**Autonomous small farm tractor: one-page brief**

**Who and why**
- We weed vegetable fields as a service and build our own field machines.
- We need a driverless tractor that straddles one crop row, finds weeds by camera and cuts them mechanically.
- We need 30 a year.

**Field**
- Track adjustable under power from 600 to 900 mm
- At least 380 mm clear under the body
- Turn round inside a 2 m circle at the headland
- 4 km/h between plots, about 1 km/h when weeding
- Work and park on slopes up to 15%
- Rain, dust, mud, stones and furrows; 0 to 40 °C

**Weeding**
- Cut 20 mm deep, and carry the cutter 140 mm clear of the ground in transport
- Move the cutter 40 mm to either side of centre, the full 80 mm within half a second
- Survive hitting a buried stone
- Carry other tools later, up to 50 kg
- Take 150 N sideways on the tool

**Power**
- 36 V battery, 2 hours at an average of 400 W
- Battery lifts out without disturbing other equipment

**Size**
- In transport at most 1,750 mm long, 900 mm wide and 1,100 mm high, to fit gates and our vans
- At most 165 kg without an added tool

**Safety**
- Emergency stop to ISO 13850
- Stops on loss of the radio link, and stays put without power
- Can be towed when dead

**Service**
- Our mechanics repair it with hand tools. A damaged corner must come off as a unit.

**Maker**
- A small farm-machinery builder. It has the usual machining, welding and sheet-metal shop, and can call on foundries, moulders, forges, gear cutters, printing bureaus, coaters, electronics assemblers and stockists.

---

**What the field does to a wheel**

I budget 130 kg plus a 50 kg tool, which hangs about 742 mm ahead of the middle. At 900 mm track each front wheel carries (1,275 × 509 + 490 × 1,251) / 1,018 / 2 = 620 N. For stones and furrows I size legs, forks and axles for 1,500 N upward, or 900 N upward with 900 N along or 450 N across.

**Changing track over a crop**

A telescoping axle needs 150 mm of travel a side. Its sliding faces would carry 900 N × 0.43 m = 390 N m while covered in mud. I use four legs that swing on upright pivots, each with one plain pivot and one linear actuator. A leg is 320 mm from pivot to steering axis and swings from 3° to 54° off lengthwise, which gives a track of 544 to 1,028 mm.

The actuator pushes 2,500 N on an arm of at least 52 mm, so 130 N m, or 410 N at the tyre. Dragging a loaded tyre sideways can take 620 × 0.7 = 434 N, so the wheel is first steered across its leg and rolls to the new track. A 900 N knock across the leg puts 900 × 320 / 52 = 5,500 N on the rod. Its self-locking screw holds 7,500 N, so no separate brake is needed.

**Turning without ploughing**

Skid steering would have to drag the tyres sideways: 1,766 N × 0.7 × 0.57 m = 700 N m. Four wheels at 42 N m peak give only about 265 N m of turning moment at 600 mm track. So each wheel steers, with its axis through the tyre's middle.

Turning a standing tyre takes about 620 × 0.7 × 0.04 = 17 N m. A 0.5 N m frameless motor through 63:1 at 90% gives 28 N m, which I rate at 27, and 90 at peak. Turning on the spot needs at most 89° of steering at any track. The range is ±100°, with screw-head stops at 104° to protect the wheel cable.

A crossed roller bearing carries the wheel. Its worst equivalent load is 900 + 2 × 389 / 0.066 + 0.44 × 900 = 13.1 kN, of 22.3 kN static.

**Leg and fork**

The arm is 40 × 40 × 3 square tube in S355. At the cable hole, 260 mm from the steering axis, a stone met by a rear wheel gives 900 × (0.260 + 0.497) = 680 N m, or about 190 MPa.

The bent 10 mm tip bracket is harder pressed. Below its lower lug, a stone met by a front wheel gives (900 × 471 − 900 × 68) / 1,767 = 205 MPa, and one met by a rear wheel, where the two moments add, 275 MPa, of 355. That lug therefore runs across nearly the whole bracket, and the toe of its weld is ground smooth.

The one-sided fork lets the wheel come off sideways. Its 8 × 108 mm plate sees (450 × 398 + 900 × 82) / 1,152 = 220 MPa at the top weld.

**Driving and holding**

A 15% slope takes 262 N. The 4.6 N m outer-rotor motors driving directly would push only 4 × 4.6 / 0.19 = 97 N. A planetary set with a fixed carrier (21, 33 and 87 teeth, 4.14:1) gives 18 N m a wheel, or 380 N in all, and 42 N m at peak.

The planets are nylon, greased, between steel gears. At peak each tooth carries 42 / (3 × 0.0544) = 257 N, about 40 MPa at its root. That is close to what damp nylon bears, so it is for short pushes only.

A spring-applied 40 N m brake sits between fork and hub and closes when current fails. Two captive screws release it for towing.

**Body**

The tub is an octagon, 610 mm across, of 3 mm S235. The diagonal faces carry the legs. Thirty a year does not repay a moulding tool, so it is laser-cut, bent and welded. Plates 8 mm thick behind the leg faces carry the bolt threads and pass the load to the floor. The lid closes on foam, every cable has its own sealed way, and four small floor holes let condensation out.

**Lifting the tool level**

A single swinging arm would tilt the cutter by the full 34° of lift. Two pairs of parallel links, 318 mm long, keep it upright through 183 mm. Tool and head need about 575 N × 0.318 m = 183 N m. Two 1,500 N actuators on an arm of at least 146 mm give 438 N m.

**Dodging plants**

The cutter hangs on a saddle that runs on a wide miniature rail, driven by a ball screw with ±45 mm of travel. A lead of 10 mm would cross the 80 mm in 0.16 s, but push only 2π × 0.16 × 0.9 / 0.01 = 90 N lastingly, 60 N short of the side load. I use a lead of 5 mm, which gives 181 N rated and 300 N peak. At 3,000 rpm it moves 250 mm/s, so 80 mm takes 0.32 s and leaves 0.18 s of the half second to start and stop.

The blade has three teeth, is 110 mm across and turns at 140 rpm. Its own bearings carry it, so the gear motor only turns it.

At a stone an M4 bolt of class 4.8 shears. That takes 8.8 mm² × 245 MPa × 52 / 317 = 350 N at the blade's axis, and the shank then swings back.

**Processes at 30 a year**

- Sheet and plate pieces are laser-cut, and bent where needed. Square tubes are sawn. Steel weldments are coated or plated after welding.
- Where a bearing seat must run true to a spigot, both are turned in one chucking.
- The hub shell, at 120 a year, is sand-cast with its spokes and then turned. Milling it from solid would waste most of the block.
- The steering covers, the slide's hood and the sensor brackets are sintered from nylon powder, with no tool.

**Bought parts, cables and stopping**

Motors, reducers, brakes, bearings, actuators, controllers, tyres and the battery are bought. One trunk to each leg brings power, CAN, the brake's pair and the enable lines. It runs inside the arm to a controller on the leg's tip. The wheel cable hangs in a loop and enters the hollow axle.

The stop button and the computer's watchdog hold in a safety relay. When it drops, the brakes close and the motor controllers lose their enable lines, whatever the software does.

**Assembly and service**

Tub first, then mast, complete legs, brakes and wheels, lift frame, tool head and case. The trays, battery and lid come last. In each steering drive the rotor is pressed in before the reducer, while an anvil can still reach through the empty bore to back the lower bearing. A leg comes off by its pivot bolt and actuator pin, once its trunk is undone at the tip's controller and drawn back out of the arm. No cable crosses the battery.

**Check against the brief**

- Track: met, 544 to 1,028 mm under power. Below about 740 mm the tool plate would meet the front forks, so the lift stops at 16° and the shank must be rebolted 94 mm lower by hand.
- Body clearance: met, 420 mm at the ends of the leg pivots' bolts and 423 mm at the lift's uprights. With the tool down its plate is at 340 mm and its posts at 283, so tall crops do not pass the working head. Does the buyer weed rows taller than 283 mm? Then plate and posts must sit higher, on a longer shank.
- Turning: met, about 1.6 m with the slide centred.
- Speed: met, 4.8 km/h at 400°/s. Weeding at 1 km/h is well inside this.
- Slope: parking is met on brake torque, 840 N against 262 N; tyre grip is to be tested. Climbing leaves 118 N of rated push for rolling, but soft soil takes a tenth of the weight or more, 177 N, so a laden climb there is missed. The hub motors need more lasting torque, to be set by a pull test on such soil, and the nylon planets must bear it.
- Driverless weeding: camera, vision computer and satellite receiver are fitted; finding weeds and keeping to the row are to be tested.
- Depth: met on level ground, 24 mm; missed over furrows. Front wheels riding 4 mm high lift the blade 4 × 1,218 / 1,018 = 5 mm, more than the 4 mm to spare.
- Transport clearance: met at 159 mm with the normal shank setting, missed at 65 mm with the lowered one. Will the buyer rebolt it before each move, or must the head be narrowed to pass the forks?
- Sideways movement: ±45 mm, met. Half a second is to be tested.
- Stone: shear bolt fitted, to be tested.
- 50 kg tool: met on the lift's torque, 183 of 438 N m; the lift frame on rough ground is to be tested.
- 150 N sideways: met, the slide holds 181 N lastingly.
- Battery: met, 36 V × 30 Ah / 400 W = 2.7 h. It lifts straight out.
- Size: met, about 1,560 × 764 × 969 mm.
- Mass: met. A piece-by-piece tally comes to about 147 kg; to be weighed. That is 17 kg over my budget, so the loads above may be a tenth low: a laden climb of 15% would take 287 N and leave 93 N for rolling, and the tip bracket would see 275 × 1.1 = 303 of 355 MPa.
- Emergency stop, radio loss: provided, to be tested to ISO 13850. The red button sits on a dark lid and still needs the standard's yellow background.
- Holding without power: met by the brakes, within the slope verdict above.
- Towing: missed. The release screws free the wheels, but there is no towing hitch and nothing holds the dead steering straight. Four straight wheels would not follow a bend, so the tub needs a hitch that carries its rear end on the towing vehicle, and each front fork a clamp that holds it straight at any track, both to be tested.
- Weather and temperature: to be tested.
- Corner off as a unit: met, after its cables are undone.
- Hand-tool repair: met for exchanging legs, wheels, actuators and electrics; missed inside the hubs and steering drives, whose bearings are pressed in. Will the buyer stock spare wheels and steering drives, and have worn ones pressed apart in a workshop?
- Volume: 30 a year needs a casting pattern for the hub shell, but no metal mould or press tool.

Two more weak spots remain. The blade cuts with only 1.4 / 0.055 = 25 N at its tips, which suits young weeds; a cutting trial in firm soil must settle whether it needs a stronger gear motor. The lift has no skid or float, so depth follows the wheels: the head needs a skid beside the blade, and slotted actuator eyes that let it ride up, and sink up to 15 mm below today's lowest point.

The model that follows still lacks the stronger hub motors, towing hitch, fork clamps, floating skid and yellow button background. All five hold up its release, as do the cutting trial and the buyer's answers on the shank, the crop's height and the spare drives.

design.py (build123d, millimetres) builds the pieces and their assembly, and ends with product, the parts list, where each made piece names the folder of its shop programs. Part 1 of 5:

FILE: design.py
"""Autonomous small farm tractor: eight-sided body, four swinging legs with steered motor wheels, and a weeding head on a parallel lift."""
import math
from collections import defaultdict, namedtuple
from functools import cache

from build123d import *


# A wheel carries 620 N with a 50 kg tool. Legs, forks and axles are sized for a knock of 1500 N upward, or of 900 N upward with 900 N along or 450 N across.
# With the wheel steered across its leg, such a knock puts up to 5520 N on the leg's actuator, which holds 7500 N at rest.
# Screws in tapped metal and plain nuts are set with thread lock.

UP, DOWN = (0, 0, 1), (0, 0, -1)
ON_BASE = (Align.CENTER, Align.CENTER, Align.MIN)
PITCH = {3: 0.5, 4: 0.7, 5: 0.8, 6: 1, 8: 1.25, 12: 1.5, 16: 1.5, 20: 1.5}
CLEAR = {3: 3.4, 4: 4.5, 5: 5.5, 6: 6.6, 8: 9, 12: 12.5}
SHEET, BAR, PLATE, THICK = 3, 5, 6, 8  # steel thicknesses
SHEET_BEND, BAR_BEND, TIP_BEND = 4, 7.5, 15  # inside radii
Drilling = namedtuple("Drilling", "at along d depth thread reamed sink")


def polar(r, angle):
    return r * math.cos(math.radians(angle)), r * math.sin(math.radians(angle))


def circle_of(r, count, start=0):
    return [polar(r, start + k * 360 / count) for k in range(count)]


def corners(x, y):
    return [(-x, -y), (x, -y), (x, y), (-x, y)]


def at_height(points, z):
    return [(x, y, z) for x, y in points]


def drilled(points, d, depth, along=DOWN, reamed=False, sink=0):
    return [Drilling(p, along, d, depth, 0, reamed, sink) for p in points]


def tapped(points, d, length, along=DOWN, blind=False):
    """Tapped holes; a blind one is drilled three pitches past its thread."""
    return [Drilling(p, along, d, length + 3 * PITCH[d] * blind, length, False, 0) for p in points]


def radial(r, z, count, d, depth):
    """Holes drilled toward the axis."""
    return [hole for angle in range(45, 405, 360 // count) for hole in drilled([(*polar(r, angle), z)], d, depth, (*polar(-1, angle), 0))]


def stepped(start, *steps, inside=False, edge=0.5):
    """A turned contour as (diameter, z) from z = start, each step given as (diameter, its end); projecting corners are chamfered."""
    points, way = [], -1 if inside else 1
    for k, (d, end) in enumerate(steps):
        drops = [way * (d - steps[n][0]) / 2 if 0 <= n < len(steps) else 9 for n in (k - 1, k + 1)]
        first, last = (min(edge, drop / 2, (end - start) / 3) if drop > 0.6 else 0 for drop in drops)
        points += [(d - 2 * way * first, start), (d, start + first)] if first else [(d, start)]
        points += [(d, end - last), (d - 2 * way * last, end)] if last else [(d, end)]
        start = end
    return [(round(d, 3), round(z, 3)) for d, z in points]


# ---- Body
BODY_R, FACE_HALF = 305, 140.5  # to the square faces, and half their width
DIAGONAL_R = (BODY_R + FACE_HALF) / math.sqrt(2)
BODY_Z, WALL_H, LID_T = 429, 252, 2
FLOOR_Z, LID_Z = BODY_Z + SHEET, BODY_Z + WALL_H
FRONT, FAR, REAR, NEAR, DIAGONALS = 0, 90, 180, 270, (315, 45, 135, 225)  # the way each face looks
SEAM_Y = 41  # butt weld between the wall's halves
RIM_W, GASKET_W, GASKET_T, GASKET_ROOM = 32, 8, 6, 4  # 150 N squeeze the soft foam by a third
LID_SCREWS = circle_of(BODY_R - 21, 2)
LID_BOSS_D, LID_BOSS_L = 10, 15  # blind, so that no screw hole passes the gasket
LID_BOSS, LID_BOSS_HOLES = (stepped(-LID_BOSS_L, (LID_BOSS_D, 0)), []), tapped([(0, 0, 0)], 4, 9, blind=True)
HANDLE_Y, HANDLE_SPAN, HANDLE_H, HANDLE_D, HANDLE_WALL, HANDLE_BEND = 273, 162, 47, 12, 1.5, 20
POST_AT, POST_SCREWS = (261, -105), [(0, -7), (0, 7)]
BAND_Z, BAND_W, BAND_T, BAND_BEND = 629, 33, 1, 7
RIB_Y, RIB_L, RIB_H = 88, 560, 30
LID_RIB_L, LID_RIB_H = 524, 20  # four of them, halved into each other, carry the two screws' pull all round the gasket
ARM_Z = 497
BOLT_PITCH, BOLT_RISE, GLAND_X = 82, 38, 62
ROOT_BOLTS = [(x * BOLT_PITCH, y * BOLT_RISE) for x in (-1, 0, 1) for y in (-1, 1)]
GLANDS = [(-GLAND_X, 0), (GLAND_X, 0)]
PLATE_GROMMET, WALL_GROMMET, SMALL_GROMMET, GLAND_HOLE = 14, 16, 8, {12: 12.3, 16: 16.3}  # their holes
FRONT_GLANDS = [(x, 592) for x in (-60, -28, 28, 60)]  # one cable in each
WEEP_HOLES = circle_of(BODY_R - 35, 4)
ROOT_W, ROOT_H = 184, 94
BACKING_W, BACKING_T, BACKING_TOP = 210, 8, 54
STANDOFF_L = 20
DISC_AT, DISC_D, DISC_BOLTS, DISC_GAP = (4, 555), 132, [(0, -30), (0, 30)], 3.2
SWITCH_AT, SWITCH_W, SWITCH_H, SWITCH_SCREWS = (88, 640), 62, 30, corners(24, 24)
SWITCH_HOLE, SWITCH_STUD_X, SWITCH_SEAL = 52, 12, 1  # the cable lugs stay 6 clear of the wall
ADAPTER_AT, DONGLE_AT = (-95, 595), (-12, 661)
SOCKET_AT = (0, 583)  # charging socket in the far wall
COAX_GLAND_AT, COAX_WAYS = (0, 540), corners(2, 2)
USB_GLAND_AT, USB_WAYS = (95, 661), [(0, -2.5), (0, 2.5)]


def wall_face(angle):
    """The outside of a wall: x along it, y up from the ground, z outward."""
    reach = DIAGONAL_R if angle % 90 else BODY_R
    return Location(Plane((*polar(reach, angle), 0), (*polar(1, angle + 90), 0), (*polar(1, angle), 0)))


def octagon(inset):
    r, a = BODY_R - inset, FACE_HALF - inset * math.tan(math.radians(22.5))
    return [(r, -a), (r, a), (a, r), (-a, r), (-r, a), (-r, -a), (-a, -r), (a, -r)]


def about(centre, points):
    return [(centre[0] + x, centre[1] + y) for x, y in points]


# ---- Mast
MAST_X = -BODY_R - STANDOFF_L
MAST_W, MAST_FOOT, MAST_TOP, MAST_REACH = 152, 558, 755, -412
MAST_BOLTS = [(y, z) for y in (-55, 55) for z in (575, 661)]
CELL_ANTENNAS, DOME_AT, WHIP_AT = [(-376, -114), (-376, 114)], (-353, 0), (-396, 74)
CELL_SOCKET = (0, 19)  # an antenna's second connector, beside its stud
MAST_PATH = [(MAST_X - SHEET / 2, MAST_FOOT), (MAST_X - SHEET / 2, MAST_TOP - SHEET / 2), (MAST_REACH, MAST_TOP - SHEET / 2)]

# ---- Battery and trays
BATTERY = (300, 172, 180)
STRAP_W, STRAP_T, STRAP_BEND, STRAP_FOOT = 40, 2, 3, 32
STRAP_X, STRAP_TOP = BATTERY[0] / 2 + 0.5 + STRAP_T / 2, BATTERY[2] + STRAP_T / 2
STRAP_PATH = [(-STRAP_X - STRAP_FOOT, STRAP_T / 2), (-STRAP_X, STRAP_T / 2), (-STRAP_X, STRAP_TOP), (STRAP_X, STRAP_TOP), (STRAP_X, STRAP_T / 2), (STRAP_X + STRAP_FOOT, STRAP_T / 2)]
STRAP_SCREWS = [(-STRAP_X - 20, 0), (STRAP_X + 20, 0)]
TRAY_L, TRAY_W, TRAY_T, TRAY_Y, BUFFER_H, BUFFER_THREAD, EAR_T = 280, 150, 6, 180, 20, 5.5, 3
TRAY_FEET = corners(131, 66)
POWER_UNITS = [("Converter", (-80, -38)), ("Logic converter", (-80, 56)), ("Contactor", (10, -36)), ("Fuse", (88, -30)), ("Fuse block", (55, 14)), ("Bus bar", (55, 56)), ("Twin fuse", (88, -60)),
               ("Logic fuse", (-70, 3)), ("Stop relay", (-70, 26)), ("Brake fuse", (-25, 56))]
CONTROL_UNITS = [("Computer", (-52, 38)), ("Receiver", (72, 38))]
EAR_PITCH = {"Converter": 76, "Logic converter": 58, "Contactor": 62, "Fuse": 66, "Fuse block": 110, "Twin fuse": 52, "Logic fuse": 52, "Stop relay": 82, "Brake fuse": 26, "Bus bar": 110,
             "Computer": 132, "Receiver": 84, "Tool computer": 104, "Camera": 42}
BOARD_L, BOARD_W, BOARD_T, BOARD_POST = 84, 62, 1.6, 12
FUSE_WAYS, BUS_STUDS = (-22, -10, 2, 14, 26, 38), (-40, -24, -8, 8, 24, 40)
BOARD_HOLES, BOARDS_AT = corners(38, 27), [(-88, -28), (0, -28), (88, -28)]
BOARD_SUPPLY_AT, BOARD_OUTPUTS_AT, BOARD_BUS_AT = (0, 24), [(-17, -24), (17, -24)], (36, 0)  # keyed sockets, plugged from above


def ears(unit):
    return [(-EAR_PITCH[unit] / 2, 0), (EAR_PITCH[unit] / 2, 0)]


POWER_TRAY_HOLES = tapped(at_height([p for unit, spot in POWER_UNITS for p in about(spot, ears(unit))], TRAY_T), 4, TRAY_T)
CONTROL_TRAY_HOLES = tapped(at_height([p for unit, spot in CONTROL_UNITS for p in about(spot, ears(unit))], TRAY_T), 4, TRAY_T)
CONTROL_TRAY_HOLES += drilled(at_height([p for spot in BOARDS_AT for p in about(spot, BOARD_HOLES)], TRAY_T), 4.2, TRAY_T)
BACKING_HOLES = tapped(at_height(ROOT_BOLTS, BACKING_T), 8, BACKING_T) + tapped(at_height(GLANDS, BACKING_T), 16, BACKING_T)

# ---- Actuator, one frame for legs and lift; the legs' is geared lower
ACTUATOR_SHUT, ACTUATOR_STROKE, EYE_W, EYE_HOLE, LUG_HOLE = 240, 100, 18, 10.1, 6.4
ACTUATOR_MOTOR_OFF, ACTUATOR_BOX, ACTUATOR_NOSE = 38, (12, 68), 226

# ---- Legs; a leg's x runs from its pivot to its steering axis
PIVOT_OUT, LEG_L, LEG_SPLAY, LEG_RANGE = 46, 320, 6, [-3, 48]
ARM_W, ARM_WALL, ARM_TAIL, ARM_END = 40, 3, 20, 247
BOSS_D, BOSS_BORE, BOSS_L = 30, 23, 44
FORK_PLAY = 0.3  # a sleeve is so much shorter than its welded fork, whose faces are masked; the bolt draws the lugs in
PIVOT_GAP = BOSS_L + 3.4 + FORK_PLAY  # two bush flanges and play
PIVOT_LUG_W, EYE_LUG_W = 48, 20
PIVOT_TAB, EYE_TAB, TAB_DEPTH, SLOT_PLAY = 36, 12, 4, 0.3  # the lugs stand in slots of the root plate, and are welded from behind and between them
ANCHOR_OUT, ANCHOR_SIDE = 43, 69  # the actuator's rear pin, from the middle of the wall
ROD_PIN, ROD_LUG_ROOT = (250, 68), 228
STEER_Z, TIP_W, TIP_T, TIP_TOP = 423, 106, 10, 80
FOOT_DROP = STEER_Z - ARM_Z
TIP_FACE = ARM_END + TIP_T
TIP_PATH = [(ARM_END + TIP_T / 2, TIP_TOP), (ARM_END + TIP_T / 2, FOOT_DROP - TIP_T / 2), (LEG_L + TIP_W / 2, FOOT_DROP - TIP_T / 2)]
CONTROLLER, CONTROLLER_RISE, CONTROLLER_SCREWS = (64, 66, 28), 52, [(0, -24), (0, 24)]
ARM_CABLE_X, TIP_CABLE_Z = 60, -5  # the cable runs inside the arm
ARM_HOLES = drilled([(0, 0, ARM_W / 2)], BOSS_D, ARM_W) + drilled([(ARM_CABLE_X, 0, -ARM_W / 2)], WALL_GROMMET, ARM_WALL, UP)
PIVOT_BOSS = stepped(-BOSS_L / 2, (BOSS_D - 0.1, BOSS_L / 2)), stepped(-BOSS_L / 2, (BOSS_BORE - 1, BOSS_L / 2), inside=True, edge=1)
PIVOT_BOSS_HOLES = drilled([(0, 0, BOSS_L / 2)], BOSS_BORE, BOSS_L, reamed=True)  # after welding


def pin_sleeve(d, bore, length):
    """What a pivot turns on: its bolt clamps it between the two cheeks of a fork."""
    return stepped(-length / 2, (d, length / 2), edge=d / 20), stepped(-length / 2, (bore, length / 2), inside=True, edge=0.3)


PIVOT_SLEEVE = pin_sleeve(19.95, 12.2, PIVOT_GAP - FORK_PLAY)

# ---- Steering drive, from the underside of its bearing
STEER_RANGE, STEER_RATIO = [-100, 100], 63
SLEW_D, SLEW_H, SLEW_OUTER, SLEW_INNER = 95, 15, circle_of(41.5, 8, 22.5), circle_of(22.5, 8, 22.5)  # crossed roller bearing 35 x 95 x 15
FOOT_HOLE, SEAL_D, SEAL_W, NECK_D, SEAL_FLANGE, SEAL_Z = 72, 63, 5, 55, 2, -8.5
FOOT_UNDER = -SEAL_FLANGE - TIP_T
SEAL_CARRIER = (stepped(SEAL_Z - 0.5, (FOOT_HOLE - 3, -SEAL_FLANGE), (SLEW_D - 0.04, 0), edge=0.3),  # the housing's bore centres it and the bearing alike
                stepped(SEAL_Z - 0.5, (SEAL_D, SEAL_Z + SEAL_W), (NECK_D + 4, -0.6), (67, 0), inside=True))
SEAL_CARRIER_HOLES = drilled(at_height(SLEW_OUTER, 0), CLEAR[4], SEAL_FLANGE)
FLANGE_D, FLANGE_TOP, BARREL_D, BARREL_TOP, END_TOP, COVER_TOP, COVER_T = 102, 21, 71, 68, 71, 78, 2  # a socket 11 across passes the barrel on to the nuts
REDUCER_D, REDUCER_FLANGE, REDUCER_TOP, WEB_TOP, STATOR_Z, UPPER_BEARING_Z = 66, SLEW_H + 2.5, 38, 44, 49.5, 62.5
REDUCER_STAGES = [(0.8, 12, 30, 20, 8), (0.5, 14, 49, 31.5, 4)]  # output, then input: module, teeth of sun and planets, and where their face begins, and its width
COVER_SCREWS, ENCODER_SCREWS = circle_of(32.7, 4, 45), [(0, -19), (0, 19)]
LEAD_HOLE, LEAD_WAYS, ENCODER_LEAD_HOLE, ENCODER_PLUG_AT, ENCODER_D, ENCODER_T = (-25, 0), corners(1.2, 1.2), (25, 0), (12, 0), 45, 1
HEX_AF, SUN_AF, SUN_TOP, HEX_PLAY = 17, 7, 52, 0.04  # the reducer's output and input are hexagons
STEER_HOUSING = (stepped(0.3 - SEAL_FLANGE, (FLANGE_D, FLANGE_TOP), (BARREL_D, BARREL_TOP), edge=1),
                 stepped(0.3 - SEAL_FLANGE, (SLEW_D, REDUCER_FLANGE), (REDUCER_D, REDUCER_TOP), (17, WEB_TOP - 5), (20.99, WEB_TOP), (58, STATOR_Z), (60.05, BARREL_TOP), inside=True, edge=0.3))
STEER_GROOVES = [(BARREL_D - 1.6, z, z + 2) for z in (44, 52)]  # diameter, from, to
FLANGE_GROOVE = (FLANGE_D - 1, FLANGE_TOP - 4, FLANGE_TOP - 2)
STEER_HOUSING_HOLES = drilled(at_height(SLEW_OUTER, REDUCER_FLANGE), CLEAR[4], FLANGE_TOP - REDUCER_FLANGE, UP) + tapped(at_height(COVER_SCREWS, BARREL_TOP), 3, 10, blind=True)
END_PLATE = (stepped(UPPER_BEARING_Z, (28, BARREL_TOP - 1), (60, BARREL_TOP), (BARREL_D, END_TOP), edge=0.3),
             stepped(UPPER_BEARING_Z, (20.99, UPPER_BEARING_Z + 5), (17, END_TOP - 1), (32, END_TOP), inside=True, edge=0.3))
END_PLATE_HOLES = drilled(at_height(COVER_SCREWS, END_TOP), CLEAR[3], 3) + tapped(at_height(ENCODER_SCREWS, END_TOP), 3, 4) + drilled([(*LEAD_HOLE, END_TOP)], 6, 4)
ROTOR_SHAFT = (stepped(WEB_TOP - 5, (12.01, WEB_TOP), (14.6, WEB_TOP + 1), (36, STATOR_Z - 2), (32.96, STATOR_Z + 12), (14.6, UPPER_BEARING_Z), (12.01, UPPER_BEARING_Z + 5), edge=0.3),
               stepped(WEB_TOP - 5, (SUN_AF, SUN_TOP), (9, UPPER_BEARING_Z + 5), inside=True, edge=0.3))
SENSOR_SHAFT_D, SENSOR_SHAFT_Z, MAGNET_Z = 3, 8, END_TOP - 3
FORK_TOP = FOOT_UNDER - 7
OUTPUT_HUB = stepped(FORK_TOP - 3, (30, FORK_TOP), (72, FOOT_UNDER - 1.5), (NECK_D, 0), (34.97, SLEW_H - 0.5)), stepped(FORK_TOP - 3, (HEX_AF, SLEW_H - 0.5), inside=True)
OUTPUT_HUB_HOLES = drilled(at_height(SLEW_INNER, FORK_TOP), CLEAR[4], -FORK_TOP, UP)
STOP_R, STOP_ANGLE = 50, 114  # a screw head on the fork meets one of two under the foot plate at 104 degrees, before the wheel's cable is taut
STEER_STOPS = [polar(STOP_R, side * STOP_ANGLE) for side in (-1, 1)]
TIP_HOLES = (drilled(at_height(about((LEG_L, 0), SLEW_OUTER), FOOT_DROP), CLEAR[4], TIP_T) + tapped(at_height(about((LEG_L, 0), STEER_STOPS), FOOT_DROP), 5, TIP_T)
             + tapped([(TIP_FACE, y, CONTROLLER_RISE + z) for y, z in CONTROLLER_SCREWS], 4, TIP_T, (-1, 0, 0)))

# ---- Fork and motor wheel; z runs outward along the axle from the tyre's middle
TYRE_R, TYRE_BORE, LUGS = 190, 175.6, 12  # the beads sit tight on the rim
AXLE_SHOULDER, SEAT_WASHER_D = -72, 44  # a hard washer spreads the shoulder's load over the fork's dropout
FORK_IN, FORK_W, FORK_R, FORK_CHIN = PLATE - AXLE_SHOULDER, 108, 58, 46
FORK_RISE = STEER_Z + SEAL_FLANGE + FORK_TOP - THICK - TYRE_R
AXLE_THREAD, AXLE_FLATS, TORQUE_BOLTS = 20, 16, [(-34, 0), (34, 0)]
BRAKE_D, BRAKE_BORE, BRAKE_L, BRAKE_SCREWS = 110, 61, 25, corners(42.5, 24.5)  # between fork and hub
BRAKE_DISC_D, BRAKE_DISC_T, BRAKE_DISCS, BRAKE_BOSS_D, BRAKE_FLATS = 88, 2, (14.1, 17.8), 60, 54  # its two discs slide on four flats of the hub's cover
BRAKE_BACK, BRAKE_RING_Z, BRAKE_SEAL_D, BRAKE_SEAL_W = 5.5, 3, 72, 4  # an O-ring seals its back on the seat washer, and a lip its front on the cover's boss
# Two captive screws draw the armature back for towing; a 4 mm key reaches one through a hole in the fork, and the other through the dropout
RELEASE_SCREWS, RELEASE_L, RELEASE_HOLE = [(0, 40), (0, -40)], 12, 11
FORK_PEGS = [polar(STOP_R, side * (90 - LEG_SPLAY)) for side in (-1, 1)]  # each fork takes its stop screw in the hole that points along its leg
FORK_TOP_HOLES = drilled(at_height(SLEW_INNER, THICK), CLEAR[4], THICK) + tapped(at_height(FORK_PEGS, THICK), 5, THICK)
FORK_SIDE_HOLES = tapped(at_height(TORQUE_BOLTS, THICK), 6, THICK) + tapped(at_height(BRAKE_SCREWS, THICK), 4, THICK)
MODULE, SUN_TEETH, PLANET_TEETH, RING_TEETH, BACKLASH = 1.25, 21, 33, 87, 0.12
RING_TOOTH = (0.8, 1.25)  # tip and root from the pitch circle, in modules
PLANETS = circle_of(MODULE * (SUN_TEETH + PLANET_TEETH) / 2, 3)
AXLE_TAIL, AXLE_THREAD_END, COLLAR, ROTOR_Z, CARRIER_Z, OUTER_BEARING_Z = -112, -87, (-47, -37), -13, 23.5, 48
COLLAR_D, STATOR_SEAT, CARRIER_SEAT = 29, 17, 14
# The 6005 stops on the collar. A wave washer, 1.6 high when free, preloads the sliding 6001 and takes up the 0.2 by which axle and shell may differ.
WAVE_WASHER, WAVE_GAP, WAVE_SINK = (12.2, 17, 0.4), 1, 0.1
# The bearings' inner rings stand still and slide on; stator and carrier are pressed on as well as keyed.
AXLE = stepped(AXLE_TAIL, (AXLE_THREAD, AXLE_SHOULDER), (24.99, COLLAR[0]), (COLLAR_D, COLLAR[1]), (STATOR_SEAT + 0.03, ROTOR_Z), (14.98, CARRIER_Z), (CARRIER_SEAT + 0.04, OUTER_BEARING_Z - WAVE_GAP),
               (11.99, OUTER_BEARING_Z + 8)), []
CABLE_OUT_Z = sum(COLLAR) / 2
AXLE_HOLES = (drilled([(0, 0, AXLE_TAIL)], 8, CABLE_OUT_Z + 4 - AXLE_TAIL, UP) + tapped([(0, 0, AXLE_TAIL)], 12, 11, UP, blind=True)  # for a gland M12 x 1.5
              + drilled([(0, COLLAR_D / 2, CABLE_OUT_Z)], 8, COLLAR_D / 2 - 0.5, (0, -1, 0)))
KEY_L, KEY_W, KEY_DEPTH, KEY_RISE = 20, 5, 3, 2.3  # DIN 6885 A 5 x 5 x 20; its depth in the shaft, and in the hub
KEYS = [(STATOR_SEAT / 2, -25), (CARRIER_SEAT / 2, 35.5)]  # the shaft's radius, and the key's middle
DRUM_D, DRUM, DRUM_BORE, RING_D, RING, CAP_D = 128, (-46, 32), 112, 120, (8, 22), 121
PIN_D, PIN_L, CAP_PINS, CAP_PIN_Z = 2.5, 6, 4, 28  # spring pins ISO 8752
SPOKES, SPOKE_T, SPOKE_W, FELLOE_D, FELLOE_BORE, FELLOE_W, DRAFT = 12, 8, 13, 159, 151, 40, 1.5
SHELL_BORE = stepped(DRUM[0], (DRUM_BORE, RING[0]), (RING_D, RING[1] + 1), (CAP_D, DRUM[1]), inside=True, edge=0.8)
HUB_SCREWS, JACK_SCREWS, VALVE_Z, VALVE_D, VALVE_NOTCH = circle_of(60, 6), circle_of(60, 2, 30), 7, 6, 16
CAP_PIN_HOLES = radial(DRUM_D / 2 + 0.5, CAP_PIN_Z, CAP_PINS, PIN_D, 4.5)
SHELL_HOLES = tapped(at_height(HUB_SCREWS, DRUM[0]), 4, 12, UP, blind=True) + CAP_PIN_HOLES
LIP_D, RIM_HALF, BEAD_D, BEAD_HALF, WELL_D, WELL_HALF, HEEL_R = 200, 31, 177, 27.3, 164, 18, 2.5  # drop-centre rim 7 x 2.15, for tyres 3.50-7
# Half of the tyre's bed as (diameter, z, radius): the flange's lip and heel, a seat with 5 degrees of taper, the hump, and the well's flank, a ramp of 35 degrees
RIM_BED = [(LIP_D, BEAD_HALF, 2.5), (BEAD_D, BEAD_HALF, HEEL_R), (BEAD_D - 1, WELL_HALF + 3, 2.5), (BEAD_D, WELL_HALF + 1.6, 2), (BEAD_D, WELL_HALF, 2), (WELL_D, WELL_HALF - 4.5, 2.5)]
RIM_BED = [(d, -z, r) for d, z, r in RIM_BED] + RIM_BED[::-1]
RIM = (stepped(-RIM_HALF, (LIP_D, RIM_HALF), edge=1),  # shrunk on up to its shoulder, with retaining compound
       [(182, -RIM_HALF), (170, 1.5 - RIM_HALF), (FELLOE_D - 0.09, -FELLOE_W / 2), (FELLOE_D - 0.09, FELLOE_W / 2), (FELLOE_D - 4, FELLOE_W / 2), (FELLOE_D - 4, FELLOE_W / 2 + 2),
        (170, RIM_HALF - 1.5), (182, RIM_HALF)])
# A hollow screw holds the valve's elbow from the well and seals on a spot face; with it out, the elbow slides off between rim and drum.
VALVE_SEAT_R, VALVE_FOOT_R, VALVE_SCREW_L = WELL_D / 2 - 0.4, FELLOE_D / 2 - 0.2, 7
WHEEL_RIM_HOLES = drilled([(0, WELL_D / 2, VALVE_Z)], 12, WELL_D / 2 - VALVE_SEAT_R, (0, -1, 0)) + drilled([(0, VALVE_SEAT_R, VALVE_Z)], VALVE_D + 0.3, 2.5, (0, -1, 0))
COVER_BOSS = (AXLE_SHOULDER + 1, DRUM[0] - 6)
FLATS_END, HUB_SEAL_W = BRAKE_DISCS[-1] + BRAKE_DISC_T + 0.9 - FORK_IN, 7
HUB_COVER = (stepped(COVER_BOSS[0], (BRAKE_BOSS_D, COVER_BOSS[1]), (DRUM_D, DRUM[0]), (DRUM_BORE - 0.05, DRUM[0] + 6), edge=0.8),
             stepped(COVER_BOSS[0], (40, COVER_BOSS[0] + HUB_SEAL_W), (38, COLLAR[0] - 12), (46.99, COLLAR[0]), (104, DRUM[0] + 6), inside=True, edge=0.3))
ORING_GROOVE = (DRUM_BORE - 2.4, DRUM[0] + 2, DRUM[0] + 4)  # for a 1.5 cord
HUB_COVER_HOLES = drilled(at_height(HUB_SCREWS, COVER_BOSS[1]), CLEAR[4], 6, UP) + tapped(at_height(JACK_SCREWS, COVER_BOSS[1]), 4, 6, UP)  # two screws jack it off
HUB_CAP = ([(CAP_D - 1, RING[1] + 2), (CAP_D + 0.08, RING[1] + 3), (CAP_D + 0.08, DRUM[1]), (DRUM_D, DRUM[1]), (DRUM_D, 34), (DRUM_D - 4, 36), (116, 36), (102, 43),
            (72, 43), (64, 44.5), (62, 49), (59, 50.5), (47, 50.5), (46, 58.5), (43, 60)],
           [(104, RING[1] + 2), (104, 35), (96, 39), (40, 39), (40, OUTER_BEARING_Z), (29, OUTER_BEARING_Z), (27.99, OUTER_BEARING_Z + 0.5), (27.99, OUTER_BEARING_Z + 8),
            (20, OUTER_BEARING_Z + 8), (20, 57.5), (0, 57.5)])  # pressed in with sealant, and pinned
CAP_GROOVE = (CAP_D - 5, CAP_PIN_Z - 1.3, CAP_PIN_Z + 1.3)  # takes the pins however the cap is turned
CAP_PLUG = (*polar(46, 25), 43)  # a screw with sealant shuts the hole that the gears are greased by
HUB_CAP_HOLES = tapped([CAP_PLUG], 3, 4)
STACK_R, STACK, TEETH, POLES = 48, (-32, -8), 18, 20
ROTOR_D, MAGNET_SEAT, DISC_SEAT, ROTOR_WEB = 109, 103, 104.5, (-2, 4.5)
ROTOR_RING = stepped(-34, (ROTOR_D, ROTOR_WEB[1])), stepped(-34, (MAGNET_SEAT, ROTOR_WEB[0]), (DISC_SEAT, ROTOR_WEB[1]), inside=True, edge=0.3)
ROTOR_DISC = stepped(ROTOR_Z, (34, ROTOR_WEB[0]), (DISC_SEAT + 0.08, ROTOR_WEB[1]), (30, 7), edge=0.3), stepped(ROTOR_Z, (27.99, 1), (22, 7), inside=True)
ROTOR_DISC_HOLES = drilled(at_height(circle_of(35, 3, 60), ROTOR_WEB[1]), 14, ROTOR_WEB[1] - ROTOR_WEB[0])
SUN_FACE, SUN_SPIGOT = (7, 23), 22.05  # the sun's spigot and the rims of rotor disc and ring gear are knurled into their seats
SUN = stepped(1.5, (SUN_SPIGOT, SUN_FACE[0]), (MODULE * (SUN_TEETH + 2), SUN_FACE[1]), edge=0.3), stepped(1.5, (16, SUN_FACE[1]), inside=True, edge=0.3)
PLANET_FACE, PLANET_BEARING_Z = (8, 23), 11.5  # each planet runs on a sealed 608 in the middle of the mesh; the teeth get 15 g of synthetic grease
PLANET = (stepped(PLANET_FACE[0], (MODULE * (PLANET_TEETH + 2), PLANET_FACE[1]), edge=1),
          stepped(PLANET_FACE[0], (21.9, PLANET_BEARING_Z + 7), (19, PLANET_FACE[1]), inside=True))
RING_GEAR = stepped(RING[0], (RING_D + 0.08, RING[1])), stepped(RING[0], (MODULE * (RING_TEETH - 2), RING[1]), inside=True, edge=1.5)
PLANET_PIN = stepped(PLANET_BEARING_Z, (8.008, PLANET_BEARING_Z + 7), (12, CARRIER_Z), (8.04, CARRIER_Z + 6), edge=0.3), []
CARRIER = stepped(CARRIER_Z, (86, CARRIER_Z + 6), (26, OUTER_BEARING_Z - 1.1)), stepped(CARRIER_Z, (CARRIER_SEAT, OUTER_BEARING_Z - 1.1), inside=True, edge=0.2)
CARRIER_HOLES, KEYWAY_TO = drilled(at_height(PLANETS, CARRIER_Z), 8, 6, UP, reamed=True), CARRIER_SEAT / 2 + KEY_RISE
HALL_Z, HALL_R, HALL_SPAN, HALL_SCREWS = -39, (15, 51), 150, [polar(21, 240), polar(21, 300)]
HALL_SENSOR_R, HALL_SENSORS, HALL_PLUG_AT = 47.5, (210, 270, 330), (0, -27)

# ---- Lift
TUBE_W, TUBE_WALL = 25, 2
UPRIGHT_X, LIFT_Y = BODY_R + STANDOFF_L + TUBE_W / 2, 127
UPRIGHT, LOWER_Z, UPPER_Z = (423, 799), 439, 616
HANGER_Z, CROSS_Z = 658, (ARM_Z + ROOT_H / 2 + TUBE_W / 2, 738)
CROSS_L, HANGER_BOLTS = 2 * LIFT_Y - TUBE_W, (-BOLT_PITCH, BOLT_PITCH)
HEAD_OUT, HEAD_Z, UPRIGHT_TIE_Z = 53.5, 785, 764
LINK_L, LINK_W, LINK_ANGLE, LINK_EAR, LINK_SPARE_HOLE, LIFT_RANGE = 318, 28, 7.5, (278, 27), 95, [0, 34]
# The tool plate comes down between the front wheels only with the front legs WORK_SPREAD out, where they steer freely. On a narrower track the controller stops the lift
# at 16 degrees, with the plate above the forks, and the shank is bolted by its spare hole: the blade then runs as deep as at the lift's end.
WORK_SPREAD = 15
LINK_GAP = TUBE_W + 2.4  # two bush flanges and play
LINK_SLEEVE = pin_sleeve(11.94, 8.2, LINK_GAP)
UPRIGHT_HOLES = drilled([(0, TUBE_W / 2, z) for z in (LOWER_Z, UPPER_Z)], 14, TUBE_W, (0, -1, 0), reamed=True)
POST_HOLES = drilled([(0, TUBE_W / 2, z) for z in (0, UPPER_Z - LOWER_Z)], 14, TUBE_W, (0, -1, 0), reamed=True)
CROSS_HOLES = drilled([(-TUBE_W / 2, 0, 0)], 4, TUBE_WALL, (1, 0, 0))  # vent
HANGER_SPACER_L = STANDOFF_L + TUBE_W - TUBE_WALL  # it reaches through the tube to the wall under the bolt's head
HANGER_SPACER = stepped(0, (16, HANGER_SPACER_L)), stepped(0, (CLEAR[8], HANGER_SPACER_L), inside=True)
HANGER_HOLES = drilled([(-TUBE_W / 2, 0, z) for z in HANGER_BOLTS], 16.5, TUBE_WALL, (1, 0, 0)) + drilled([(TUBE_W / 2, 0, z) for z in HANGER_BOLTS], CLEAR[8], TUBE_WALL, (-1, 0, 0))
SHELF_L, SHELF_W, SHELF_DROP, SHELF_Z = 237, 150, 30, HANGER_Z - TUBE_W / 2
SHELF_PATH = [(-SHELF_W / 2, -SHELF_DROP), (-SHELF_W / 2, -SHEET / 2), (SHELF_W / 2, -SHEET / 2), (SHELF_W / 2, -SHELF_DROP)]
CASE, CASE_SEAM, CASE_X, CASE_SCREWS = (194, 164, 90), 66, 164, corners(60, 50)  # along the shelf from its root
STOP_AT, TOOL_COMPUTER_AT, CASE_FEET, CASE_FLOOR = (70, 38), (-6, -24), 2, 5
CASE_WALL, CASE_LEAD = 4, 4.5
CASE_HOLES = [(-1, -16, 42), (-1, 0, 42), (-1, 16, 42), (1, -7, 36), (1, 7, 36)]  # one for each cable: its end of the case, its place across, and its height
COMPUTER_SCREWS = about(TOOL_COMPUTER_AT, ears("Tool computer"))


def spacer(gap, d):
    """Two of these centre an actuator's eye in a fork of that gap."""
    length = round((gap - EYE_W) / 2 - 0.15, 2)
    return stepped(0, (d, length), edge=0.3), stepped(0, (EYE_HOLE + 0.1, length), inside=True, edge=0.3)


EYE_FORKS = ARM_W - FORK_PLAY, TUBE_W - FORK_PLAY, LINK_GAP
LEG_SPACER, HEAD_SPACER, EAR_SPACER = (spacer(gap, d) for gap, d in zip(EYE_FORKS, (18, 16, 16)))
LEG_SLEEVE, HEAD_SLEEVE, EAR_SLEEVE = (pin_sleeve(10, 6.2, gap) for gap in EYE_FORKS)
STANDOFF = stepped(0, (20, STANDOFF_L)), stepped(0, (CLEAR[8], STANDOFF_L), inside=True)

# ---- Tool head; x runs across the robot, y up, z forward from the tool plate
TOOL_PLATE, TOOL_PLATE_Y, TOOL_DROP, PLATE_TIE_X = (484, 92), -6, 82.5, -172
SLIDE_RANGE, SCREW_Z, SCREW_LEAD = [-45, 45], 30, 5
BLOCK_W, MOTOR_BLOCK, END_BLOCK, END_BLOCK_LOW, SEAT_L, SCREW_END = 60, (-135, -78), (80, 145), -40, 14, 134
RETAINER_T, RETAINER_SCREWS, NUT_FLANGE = 2, [(-16, 0), (16, 0)], 6
MOTOR_SCREWS = corners(23.57, 23.57)  # the hole pattern of NEMA 23
MOTOR_BLOCK_SCREWS, END_BLOCK_SCREWS = about((-97, 0), corners(11, 20)), [(END_BLOCK[1] + 4, y) for y in (-30, 20)]
CAMERA_AT, CAMERA_TILT = (108, -52, 21), 40  # under the end block, looking ahead of the blade
TOOL_CONTROLLER_X, COUPLING_X, COUPLING_SCREWS = -105, -125, [(5, 8), (20, 6)]  # each set screw's place, and the shaft under it
RAIL_X, RAIL_L, RAIL_H, RAIL_Y, RUNNERS_X = 28, 210, 16, TOOL_PLATE_Y, (0, 56)  # wide miniature rail 15, and its two carriages
RAIL_SCREWS = [(RAIL_X + 40 * k, RAIL_Y + y) for k in range(-2, 3) for y in (-11.5, 11.5)]
RUNNER_HOLES = about((0, RAIL_Y), corners(10, 22.5))
RUNNER_SCREWS = [p for x in RUNNERS_X for p in about((x, 0), RUNNER_HOLES)]
SADDLE, SADDLE_W, SADDLE_TOP, NUT_SCREWS, RUNNER_SINK_Z = (RUNNERS_X[0] - 26, RUNNERS_X[1] + 26), 60, 53, (-16, 16), 42
SLEEVE_PLATE, SADDLE_SCREWS = (SADDLE[0], 34), [(x, RAIL_Y + y) for x in (-20, 28) for y in (-21, 21)]
ROOF, ROOF_W, ROOF_SCREWS = (-135, 94), 52, [(-120, 26), (-102, 26), (87, 8), (87, 44)]
SENSORS_X, SENSOR_Z, SENSOR_SCREWS_Z = (-47, 47), 36, (10, 22)
TARGET_AT = (0, RAIL_Y + SADDLE_W / 2, SENSOR_Z)  # a steel screw head passes 1 mm under the sensors
SLEEVE, SLEEVE_T, SHANK_W, SHANK, SPARE_HOLE_Y = (-56, 17), 2, 20, (-316, 96), 50
# Two bolts clamp sleeve and shank to a cheek. At a stone the upper one, M4 of class 4.8, shears under 350 N at the blade, and the shank swings back about the lower; it would bend at 530 N
PIVOT_Y, SHEAR_Y = -44, 8
SHANK_Z = SADDLE_TOP + BAR + SHANK_W / 2
SLEEVE_OUT = SHANK_W / 2 + SLEEVE_T
SLEEVE_PATH = [(x * (SHANK_W + SLEEVE_T) / 2, z) for x, z in ((-1, 1 - SHANK_W / 2), (-1, (SHANK_W + SLEEVE_T) / 2), (1, (SHANK_W + SLEEVE_T) / 2), (1, 1 - SHANK_W / 2))]
SHANK_BOLTS = [(PIVOT_Y, 6.2), (SHEAR_Y, 4.2)]  # height, and hole
# At the lift's end the blade runs 24 deep, and its housing, the foot and the motor are still 13 above the soil.
FOOT_W, FOOT_BACK, FOOT_SIDE, BLADE_DROP, BEARING_BLOCK_H = 58, -22, 20, 45, 35
FOOT_PATH = [(FOOT_BACK, -BAR / 2), (FOOT_SIDE - BAR / 2, -BAR / 2), (FOOT_SIDE - BAR / 2, -BLADE_DROP - BEARING_BLOCK_H / 2)]
GEAR_MOTOR_L, GEAR_MOTOR_SCREWS = 65, [(x, y) for x in (-13.42, 13.42) for y in (-0.75, 14.75)]  # from its shaft
BLADE_D, BLADE_ROOT, BLADE_T, BLADE_TEETH, BLADE_PHASE = 110, 44, 2, 3, 30
BLADE_BEVEL, BLADE_Z, BLADE_PILOT, BLADE_SCREWS = 35, 50, 12, [(0, -10.5), (0, 10.5)]
# Two 6001 behind a lip seal carry the blade, and the motor's shaft only turns it. The 700 N that lift the front wheels put 1330 N on the outer one, of 2400 static
BLADE_BEARINGS, BLADE_BEARING_W, BLADE_SEAL, BLADE_NECK, BLOCK_FLANGE = (9, 29), 8, (38, 45), 16, 8
BEARING_BLOCK_SCREWS, BEARING_BLOCK_PINS = [(-24, 0), (24, 0)], [(-20, -10), (20, -10)]
BEARING_BLOCK = (stepped(BAR, (FOOT_W, BAR + BLOCK_FLANGE), (BEARING_BLOCK_H - 1, BLADE_SEAL[1]), edge=1),  # bedded on sealant
                 stepped(BAR, (27.99, BLADE_BEARINGS[0] + BLADE_BEARING_W), (24, BLADE_BEARINGS[1]), (27.99, BLADE_SEAL[1]), inside=True))
BEARING_BLOCK_HOLES = tapped(at_height(BEARING_BLOCK_SCREWS, BAR), 4, BLOCK_FLANGE, UP) + drilled(at_height(BEARING_BLOCK_PINS, BAR), PIN_D, BLOCK_FLANGE, UP)
FOOT_HOLES = [hole for points, d, sink in ((GEAR_MOTOR_SCREWS, CLEAR[3], 6.8), ([(0, 0)], 12.1, 0), (BEARING_BLOCK_SCREWS, CLEAR[4], 0), (BEARING_BLOCK_PINS, PIN_D, 0))
              for hole in drilled([(FOOT_SIDE - BAR, y - BLADE_DROP, z) for z, y in points], d, BAR, (1, 0, 0), sink=sink)]
FOOT_HOLES += drilled([(0, 0, 0)], 6, BAR, (0, -1, 0))  # drains the shank
DRIVE_BORE, DRIVE_FLAT, DRIVE_END = 6.2, 2.6, 22  # for the motor's D shaft
CIRCLIP_T, CIRCLIP_GROOVE = 1, (11.5, BLADE_BEARINGS[0] - 1.3, BLADE_BEARINGS[0] - 0.2)  # it leaves the hub 0.3 of end float
BLADE_HUB_ENDS = (6.5, BLADE_Z + BLADE_T - 0.2)
BLADE_HUB = (stepped(BLADE_HUB_ENDS[0], (11.98, BLADE_BEARINGS[1] + BLADE_BEARING_W), (BLADE_NECK, BLADE_SEAL[1] + 1), (28, BLADE_Z), (BLADE_PILOT - 0.2, BLADE_HUB_ENDS[1]), edge=0.3),
             stepped(BLADE_HUB_ENDS[0], (5, BLADE_HUB_ENDS[1]), inside=True, edge=0))
BLADE_HUB_HOLES = tapped(at_height(BLADE_SCREWS, BLADE_Z), 3, BLADE_Z - BLADE_SEAL[1] - 1)
BLADE_HUB_HOLES += [Drilling((0, 0, BLADE_HUB_ENDS[1]), DOWN, 8, BLADE_HUB_ENDS[1] - DRIVE_END, 14, False, 0)]  # the blade's middle screw also shuts the bore
TOOL_PLATE_HOLES = tapped(at_height(RAIL_SCREWS, 0), 4, PLATE) + drilled(at_height(MOTOR_BLOCK_SCREWS, 0), CLEAR[5], PLATE) + drilled(at_height(END_BLOCK_SCREWS, 0), CLEAR[4], PLATE)
MOTOR_BLOCK_HOLES = (drilled([(MOTOR_BLOCK[0], 0, SCREW_Z)], 25, 40, (1, 0, 0)) + drilled([(MOTOR_BLOCK[1], 0, SCREW_Z)], 19, 18, (-1, 0, 0))
                     + drilled([(MOTOR_BLOCK[1], 0, SCREW_Z)], 21.99, SEAT_L, (-1, 0, 0), reamed=True)
                     + tapped([(MOTOR_BLOCK[1], y, SCREW_Z) for y, _ in RETAINER_SCREWS], 3, 7, (-1, 0, 0), blind=True)
                     + tapped([(MOTOR_BLOCK[0], y, SCREW_Z + z) for y, z in MOTOR_SCREWS], 4, 9, (1, 0, 0), blind=True)
                     + tapped(at_height(MOTOR_BLOCK_SCREWS, 0), 5, 11, UP, blind=True)
                     + tapped(at_height(about((TOOL_CONTROLLER_X, 0), CONTROLLER_SCREWS), BLOCK_W), 4, 9, blind=True)
                     + tapped([(x, BLOCK_W / 2, z) for x, z in ROOF_SCREWS[:2]], 3, 7, (0, -1, 0), blind=True)
                     + drilled([(COUPLING_X + x, -BLOCK_W / 2, SCREW_Z) for x, _ in COUPLING_SCREWS], 6, 20, (0, 1, 0)))  # for the coupling's key
SADDLE_HOLES = (drilled([(SADDLE[1], 0, SCREW_Z)], 23.5, SADDLE[1] - SADDLE[0], (-1, 0, 0)) + drilled(at_height(RUNNER_SCREWS, SADDLE_TOP), 8, SADDLE_TOP - RUNNER_SINK_Z)
                + drilled(at_height(RUNNER_SCREWS, RUNNER_SINK_Z), CLEAR[4], RUNNER_SINK_Z - RAIL_H) + tapped(at_height(SADDLE_SCREWS, SADDLE_TOP), 5, 13, blind=True)
                + tapped([(SADDLE[1], y, SCREW_Z) for y in NUT_SCREWS], 4, 8, (-1, 0, 0), blind=True) + tapped([TARGET_AT], 5, 9, (0, -1, 0), blind=True))
ROOF_HOLES = tapped([(x, z, SHEET) for x in SENSORS_X for z in SENSOR_SCREWS_Z], 3, SHEET)
SLEEVE_PLATE_HOLES = drilled(at_height(SADDLE_SCREWS, BAR), CLEAR[5], BAR)
CHEEK_HOLES = [hole for y, d in SHANK_BOLTS for hole in drilled([(0, y, THICK)], d, THICK)]
SLEEVE_HOLES = [hole for y, d in SHANK_BOLTS for hole in drilled([(SLEEVE_OUT, y, 0)], d, 2 * SLEEVE_OUT, (-1, 0, 0))]
SHANK_HOLES = [hole for y, d in (*SHANK_BOLTS, (SPARE_HOLE_Y, SHANK_BOLTS[0][1])) for hole in drilled([(SHANK_W / 2, 0, y)], d, SHANK_W, (-1, 0, 0))]

# ---- Openings in the tub's wall: face, x along it, height, diameter
WALL_OPENINGS = [(face, x, ARM_Z + y, CLEAR[8]) for face in (FRONT, *DIAGONALS) for x, y in ROOT_BOLTS]
WALL_OPENINGS += [(face, x, ARM_Z + y, 17) for face in (FRONT, *DIAGONALS) for x, y in GLANDS]
WALL_OPENINGS += [(FRONT, x, HANGER_Z, CLEAR[8]) for x in HANGER_BOLTS] + [(REAR, x, z, CLEAR[8]) for x, z in MAST_BOLTS]
WALL_OPENINGS += [(NEAR, *SWITCH_AT, SWITCH_HOLE), (FAR, *SOCKET_AT, 20.5), (REAR, *COAX_GLAND_AT, GLAND_HOLE[16]), (225, *USB_GLAND_AT, GLAND_HOLE[16])]
WALL_OPENINGS += [(FRONT, *p, GLAND_HOLE[12]) for p in FRONT_GLANDS]
WALL_OPENINGS += [(NEAR, *p, CLEAR[8]) for p in about(DISC_AT, DISC_BOLTS)]
BAND_SCREWS = [(x * BOLT_PITCH, BAND_Z) for x in (-1, 0, 1)]
WALL_OPENINGS += [(face, *p, CLEAR[4]) for face in DIAGONALS for p in BAND_SCREWS] + [(NEAR, *p, CLEAR[4]) for p in about(SWITCH_AT, SWITCH_SCREWS)]
WALL_MIDDLE, WALL_END = octagon(SHEET / 2), BODY_R - SHEET / 2
NEAR_WALL_PATH = [(-WALL_END, SEAM_Y), *WALL_MIDDLE[5:], WALL_MIDDLE[0], (WALL_END, SEAM_Y)]
FAR_WALL_PATH = [(WALL_END, SEAM_Y), *WALL_MIDDLE[1:5], (-WALL_END, SEAM_Y)]
BAND_MIDDLE = octagon(-BAND_T / 2)
BAND_PATH = [(BAND_MIDDLE[1][0], 0.2), *BAND_MIDDLE[1:3], (0.2, BAND_MIDDLE[2][1])]
SWITCH_BAND_PATH = [(BAND_PATH[0][0], SWITCH_AT[0] + SWITCH_W / 2 + 0.5), *BAND_PATH[1:]]  # these two end at the main switch
LONG_BAND_PATH = [*BAND_PATH[:-1], (SWITCH_W / 2 + 0.5 - SWITCH_AT[0], BAND_PATH[-1][1])]


# ======== Sketches and features that many pieces share

def outline(points):
    return Face(Wire.make_polygon([Vector(*p) for p in points]))


def half_section(outside, inside=()):
    """The face that a turned piece is revolved from."""
    inside = inside or [(0, outside[0][1]), (0, outside[-1][1])]
    closing = [(0, outside[-1][1])] if inside[-1][1] != outside[-1][1] else []
    return outline([(d / 2, 0, z) for d, z in [*outside, *closing, *reversed(inside)]])


def ring_section(bore, d, z0, z1):
    return half_section([(d, z0), (d, z1)], [(bore, z0), (bore, z1)])


def bent_section(path, t, radius, plane=Plane.XY):
    """The section of a sheet t thick whose middle follows path, bent to that inside radius."""
    with BuildLine() as middle:
        FilletPolyline(*path, radius=radius + t / 2)
    edges, ends = [], []
    for side in (t / 2, -t / 2):
        here = Vector(*path[0])
        for edge in middle.wire().order_edges() if (middle.wire() @ 0 - here).length < 1e-6 else reversed(middle.wire().order_edges()):
            back = (edge @ 0 - here).length > 1e-6
            a, m, b = (edge @ u + (edge % u).cross(Vector(UP)) * (-side if back else side) for u in ((1, 0.5, 0) if back else (0, 0.5, 1)))
            edges.append(Edge.make_line(a, b) if edge.geom_type == GeomType.LINE else Edge.make_three_point_arc(a, m, b))
            ends += [a, b]
            here = edge @ (0 if back else 1)
    half = len(ends) // 2
    return plane * Face(Wire([*edges, Edge.make_line(ends[0], ends[half]), Edge.make_line(ends[half - 1], ends[-1])]))


def square_tube(w, wall, plane):
    with BuildSketch(plane) as section:
        RectangleRounded(w, w, 1.5 * wall)
        RectangleRounded(w - 2 * wall, w - 2 * wall, 0.5 * wall, mode=Mode.SUBTRACT)
    return section.sketch


def rounded_octagon(inset, radius):
    with BuildSketch() as shape:
        Polygon(*octagon(inset), align=None)
        fillet(shape.vertices(), radius)
    return shape.sketch


def flank(teeth, root, tip, thicker, count):
    """Points (radius, degrees from the tooth's middle) up one involute flank, at 20 degrees of pressure."""
    pitch = MODULE * teeth / 2
    base = pitch * math.cos(math.radians(20))
    roll = lambda r: math.tan(math.acos(base / r)) - math.acos(base / r)
    radii = [max(base, root) + (tip - max(base, root)) * k / (count - 1) for k in range(count)]
    return [(r, math.degrees((math.pi * MODULE / 2 + thicker) / (2 * pitch) + roll(pitch) - roll(r))) for r in radii]


def gear_outline(teeth, dedendum, addendum, thicker, z):
    """An involute wheel with a tooth on +x; dedendum and addendum in modules."""
    root, tip = MODULE * (teeth / 2 - dedendum), MODULE * (teeth / 2 + addendum)
    side, edges = flank(teeth, root, tip, thicker, 3), []
    for k in range(teeth):
        spot = lambda r, a: Vector(*polar(r, k * 360 / teeth + a), z)
        for way in (-1, 1):
            edges.append(Edge.make_three_point_arc(*(spot(r, way * a) for r, a in side)))
            if side[0][0] > root:
                edges.append(Edge.make_line(spot(root, way * side[0][1]), spot(side[0][0], way * side[0][1])))
        edges.append(Edge.make_line(spot(tip, -side[-1][1]), spot(tip, side[-1][1])))
        edges.append(Edge.make_line(spot(root, side[0][1]), spot(root, 360 / teeth - side[0][1])))
    return Face(Wire(edges))


def drill(holes):
    """Cuts the holes from the piece in hand; threads are plain, at their major diameter."""
    for hole in holes:
        start = Plane(Vector(hole.at) - Vector(hole.along), z_dir=hole.along)
        with Locations(start):
            Cylinder(hole.d / 2, (hole.thread or hole.depth) + 1, align=ON_BASE, mode=Mode.SUBTRACT)
            if hole.thread and hole.depth > hole.thread:
                Cylinder((hole.d - PITCH[hole.d]) / 2, hole.depth + 1, align=ON_BASE, mode=Mode.SUBTRACT)
        if hole.sink:
            with Locations(start.offset(1)):
                Cone(hole.sink / 2, 0, hole.sink / 2, align=ON_BASE, mode=Mode.SUBTRACT)


def round_holes(points, d):
    """Cuts round holes from the sketch in hand."""
    with Locations(*points):
        Circle(d / 2, mode=Mode.SUBTRACT)


def turned(contours, holes=(), grooves=()):
    with BuildPart() as piece:
        revolve(half_section(*contours), Axis.Z)
        for d, z0, z1 in grooves:
            revolve(ring_section(d, d + 40, z0, z1), Axis.Z, mode=Mode.SUBTRACT)
        drill(holes)
    return piece.part


def sawn_tube(w, wall, start, end, holes):
    with BuildPart() as tube:
        extrude(square_tube(w, wall, Plane.XY.offset(start)), end - start)
        drill(holes)
    return tube.part


# ======== Body

def tub_wall(path):
    with BuildPart() as wall:
        extrude(bent_section(path, SHEET, SHEET_BEND, Plane.XY.offset(BODY_Z)), WALL_H, dir=UP)
        for face, x, z, d in WALL_OPENINGS:
            with Locations(wall_face(face) * Pos(x, z)):
                Cylinder(d / 2, 4 * SHEET, mode=Mode.SUBTRACT)
    return wall.part


def make_near_wall():
    return tub_wall(NEAR_WALL_PATH)


def make_far_wall():
    return tub_wall(FAR_WALL_PATH)


def make_floor():
    with BuildPart() as floor:
        with BuildSketch():
            add(rounded_octagon(SHEET, SHEET_BEND))
            round_holes([p for y in (-TRAY_Y, TRAY_Y) for p in about((0, y), TRAY_FEET)], CLEAR[4])
            round_holes(STRAP_SCREWS, CLEAR[5])
            round_holes(WEEP_HOLES, 4)
        extrude(amount=SHEET)
    return floor.part


def make_floor_rib():
    with BuildPart() as rib:
        with BuildSketch():
            Trapezoid(RIB_L, RIB_H, 45, align=(Align.CENTER, Align.MIN))
        extrude(amount=SHEET)
    return rib.part


def make_backing_plate():
    with BuildPart() as plate:
        with BuildSketch():
            with Locations((0, BACKING_TOP)):
                Rectangle(BACKING_W, ARM_Z + BACKING_TOP - FLOOR_Z, align=(Align.CENTER, Align.MAX))
        extrude(amount=BACKING_T)
        drill(BACKING_HOLES)
    return plate.part


def make_rim_flange():
    with BuildPart() as flange:
        with BuildSketch():
            add(rounded_octagon(SHEET, SHEET_BEND))
            add(rounded_octagon(SHEET + RIM_W, 20), mode=Mode.SUBTRACT)
            round_holes(LID_SCREWS, LID_BOSS_D + 0.2)
        extrude(amount=SHEET)
    return flange.part


def make_lid_boss():
    return turned(LID_BOSS, LID_BOSS_HOLES)


def make_gasket():
    with BuildPart() as gasket:
        with BuildSketch():
            add(rounded_octagon(SHEET + 4, 12))
            add(rounded_octagon(SHEET + 4 + GASKET_W, 12), mode=Mode.SUBTRACT)
            with Locations(*LID_SCREWS):
                Circle(LID_BOSS_D / 2 + GASKET_W)
            round_holes(LID_SCREWS, LID_BOSS_D + 1)
        extrude(amount=GASKET_T)
    return gasket.part


def make_lid():
    with BuildPart() as lid:
        with BuildSketch():
            add(rounded_octagon(0, SHEET_BEND + SHEET))
            round_holes(LID_SCREWS, CLEAR[4])
            round_holes(about(POST_AT, POST_SCREWS), CLEAR[3])
            round_holes([(HANDLE_SPAN / 2, y) for y in (-HANDLE_Y, HANDLE_Y)], 4)  # vents under the handles
        extrude(amount=LID_T)
    return lid.part


def make_lid_rib():
    with BuildPart() as rib:
        with BuildSketch():
            RectangleRounded(LID_RIB_L, LID_RIB_H, 2)
            with Locations((-RIB_Y, LID_RIB_H / 2), (RIB_Y, LID_RIB_H / 2)):
                Rectangle(SHEET + 0.5, LID_RIB_H + 0.5, mode=Mode.SUBTRACT)
        extrude(amount=SHEET / 2, both=True)
    return rib.part


def make_handle():
    with BuildPart() as handle:
        with BuildLine(Plane.XZ) as path:
            FilletPolyline((-HANDLE_SPAN / 2, 0), (-HANDLE_SPAN / 2, HANDLE_H), (HANDLE_SPAN / 2, HANDLE_H), (HANDLE_SPAN / 2, 0), radius=HANDLE_BEND)
        with BuildSketch():
            with Locations((-HANDLE_SPAN / 2, 0)):
                Circle(HANDLE_D / 2)
                Circle(HANDLE_D / 2 - HANDLE_WALL, mode=Mode.SUBTRACT)
        sweep(path=path.line)
    return handle.part


def make_lid_post():
    with BuildPart() as post:
        with BuildSketch():
            RectangleRounded(56, 38, 3)
        extrude(amount=3)
        with BuildSketch(Plane.XY.offset(3)):
            RectangleRounded(27, 27, 6)
        extrude(amount=29)
        Cylinder(6.5, 40, align=ON_BASE)
        fillet(post.edges().group_by(Axis.Z)[-1], 2)
        drill(drilled(at_height(POST_SCREWS, 0), 2.3, 10, UP))
    return post.part


def band(path):
    with BuildPart() as strip:
        extrude(bent_section(path, BAND_T, BAND_BEND), BAND_W / 2, both=True)
        with Locations(*(wall_face(45) * Pos(x, 0) for x, _ in BAND_SCREWS)):
            Cylinder(CLEAR[4] / 2, 4 * BAND_T, mode=Mode.SUBTRACT)
    return strip.part


def make_band():
    return band(BAND_PATH)


def make_switch_band():
    return band(SWITCH_BAND_PATH)


def make_long_band():
    return band(LONG_BAND_PATH)


def make_notched_disc():
    with BuildPart() as disc:
        with BuildSketch():
            Circle(DISC_D / 2)
            with PolarLocations(DISC_D / 2, 4):
                Polygon((3, 12), (-12, 4), (-14, 0), (-12, -4), (3, -12), align=None, mode=Mode.SUBTRACT)
            with PolarLocations(DISC_D / 2, 4, 45):
                Polygon((3, 5), (-10, 1), (-10, -1), (3, -5), align=None, mode=Mode.SUBTRACT)
            with BuildSketch(mode=Mode.SUBTRACT):  # four-pointed window
                Rectangle(36, 36)
                with PolarLocations(52, 4):
                    Circle(38.5, mode=Mode.SUBTRACT)
            round_holes(DISC_BOLTS, CLEAR[8])
        extrude(amount=SHEET)
    return disc.part


def make_mast():
    with BuildPart() as mast:
        extrude(bent_section(MAST_PATH, SHEET, SHEET_BEND, Plane.XZ), MAST_W / 2, both=True)
        with BuildSketch(Plane.XY.offset(MAST_TOP - SHEET)):  # crossbar
            with Locations((CELL_ANTENNAS[0][0], 0)):
                SlotCenterToCenter(2 * CELL_ANTENNAS[1][1], 66, rotation=90)
        extrude(amount=SHEET)
        drill(drilled(at_height([*CELL_ANTENNAS, WHIP_AT], MAST_TOP), CLEAR[12], SHEET) + drilled([(*DOME_AT, MAST_TOP)], 16.5, SHEET))
        drill(drilled(at_height(about(CELL_SOCKET, CELL_ANTENNAS), MAST_TOP), CLEAR[8], SHEET))
        drill(drilled([(MAST_X, y, z) for y, z in MAST_BOLTS], CLEAR[8], SHEET, (-1, 0, 0)))
    return mast.part


def make_standoff():
    return turned(STANDOFF)


def make_battery_strap():
    with BuildPart() as strap:
        extrude(bent_section(STRAP_PATH, STRAP_T, STRAP_BEND, Plane.XZ), STRAP_W / 2, both=True)
        drill(drilled(at_height(STRAP_SCREWS, STRAP_T), CLEAR[5], STRAP_T))
    return strap.part


def tray(holes):
    with BuildPart() as plate:
        with BuildSketch():
            RectangleRounded(TRAY_L, TRAY_W, 8)
            round_holes(TRAY_FEET, CLEAR[4])
        extrude(amount=TRAY_T)
        drill(holes)
    return plate.part


def make_power_tray():
    return tray(POWER_TRAY_HOLES)


def make_control_tray():
    return tray(CONTROL_TRAY_HOLES)


def make_actuator_board():
    with BuildPart() as board:
        with BuildSketch():
            Rectangle(BOARD_L, BOARD_W)
            round_holes(BOARD_HOLES, 3.2)
        extrude(amount=BOARD_T)
    return board.part


# ======== Legs

def make_lift_plate():
    with BuildPart() as plate:
        with BuildSketch():
            RectangleRounded(ROOT_W, ROOT_H, 2)
            round_holes(ROOT_BOLTS, CLEAR[8])
            round_holes(GLANDS, PLATE_GROMMET)
        extrude(amount=PLATE)
    return plate.part
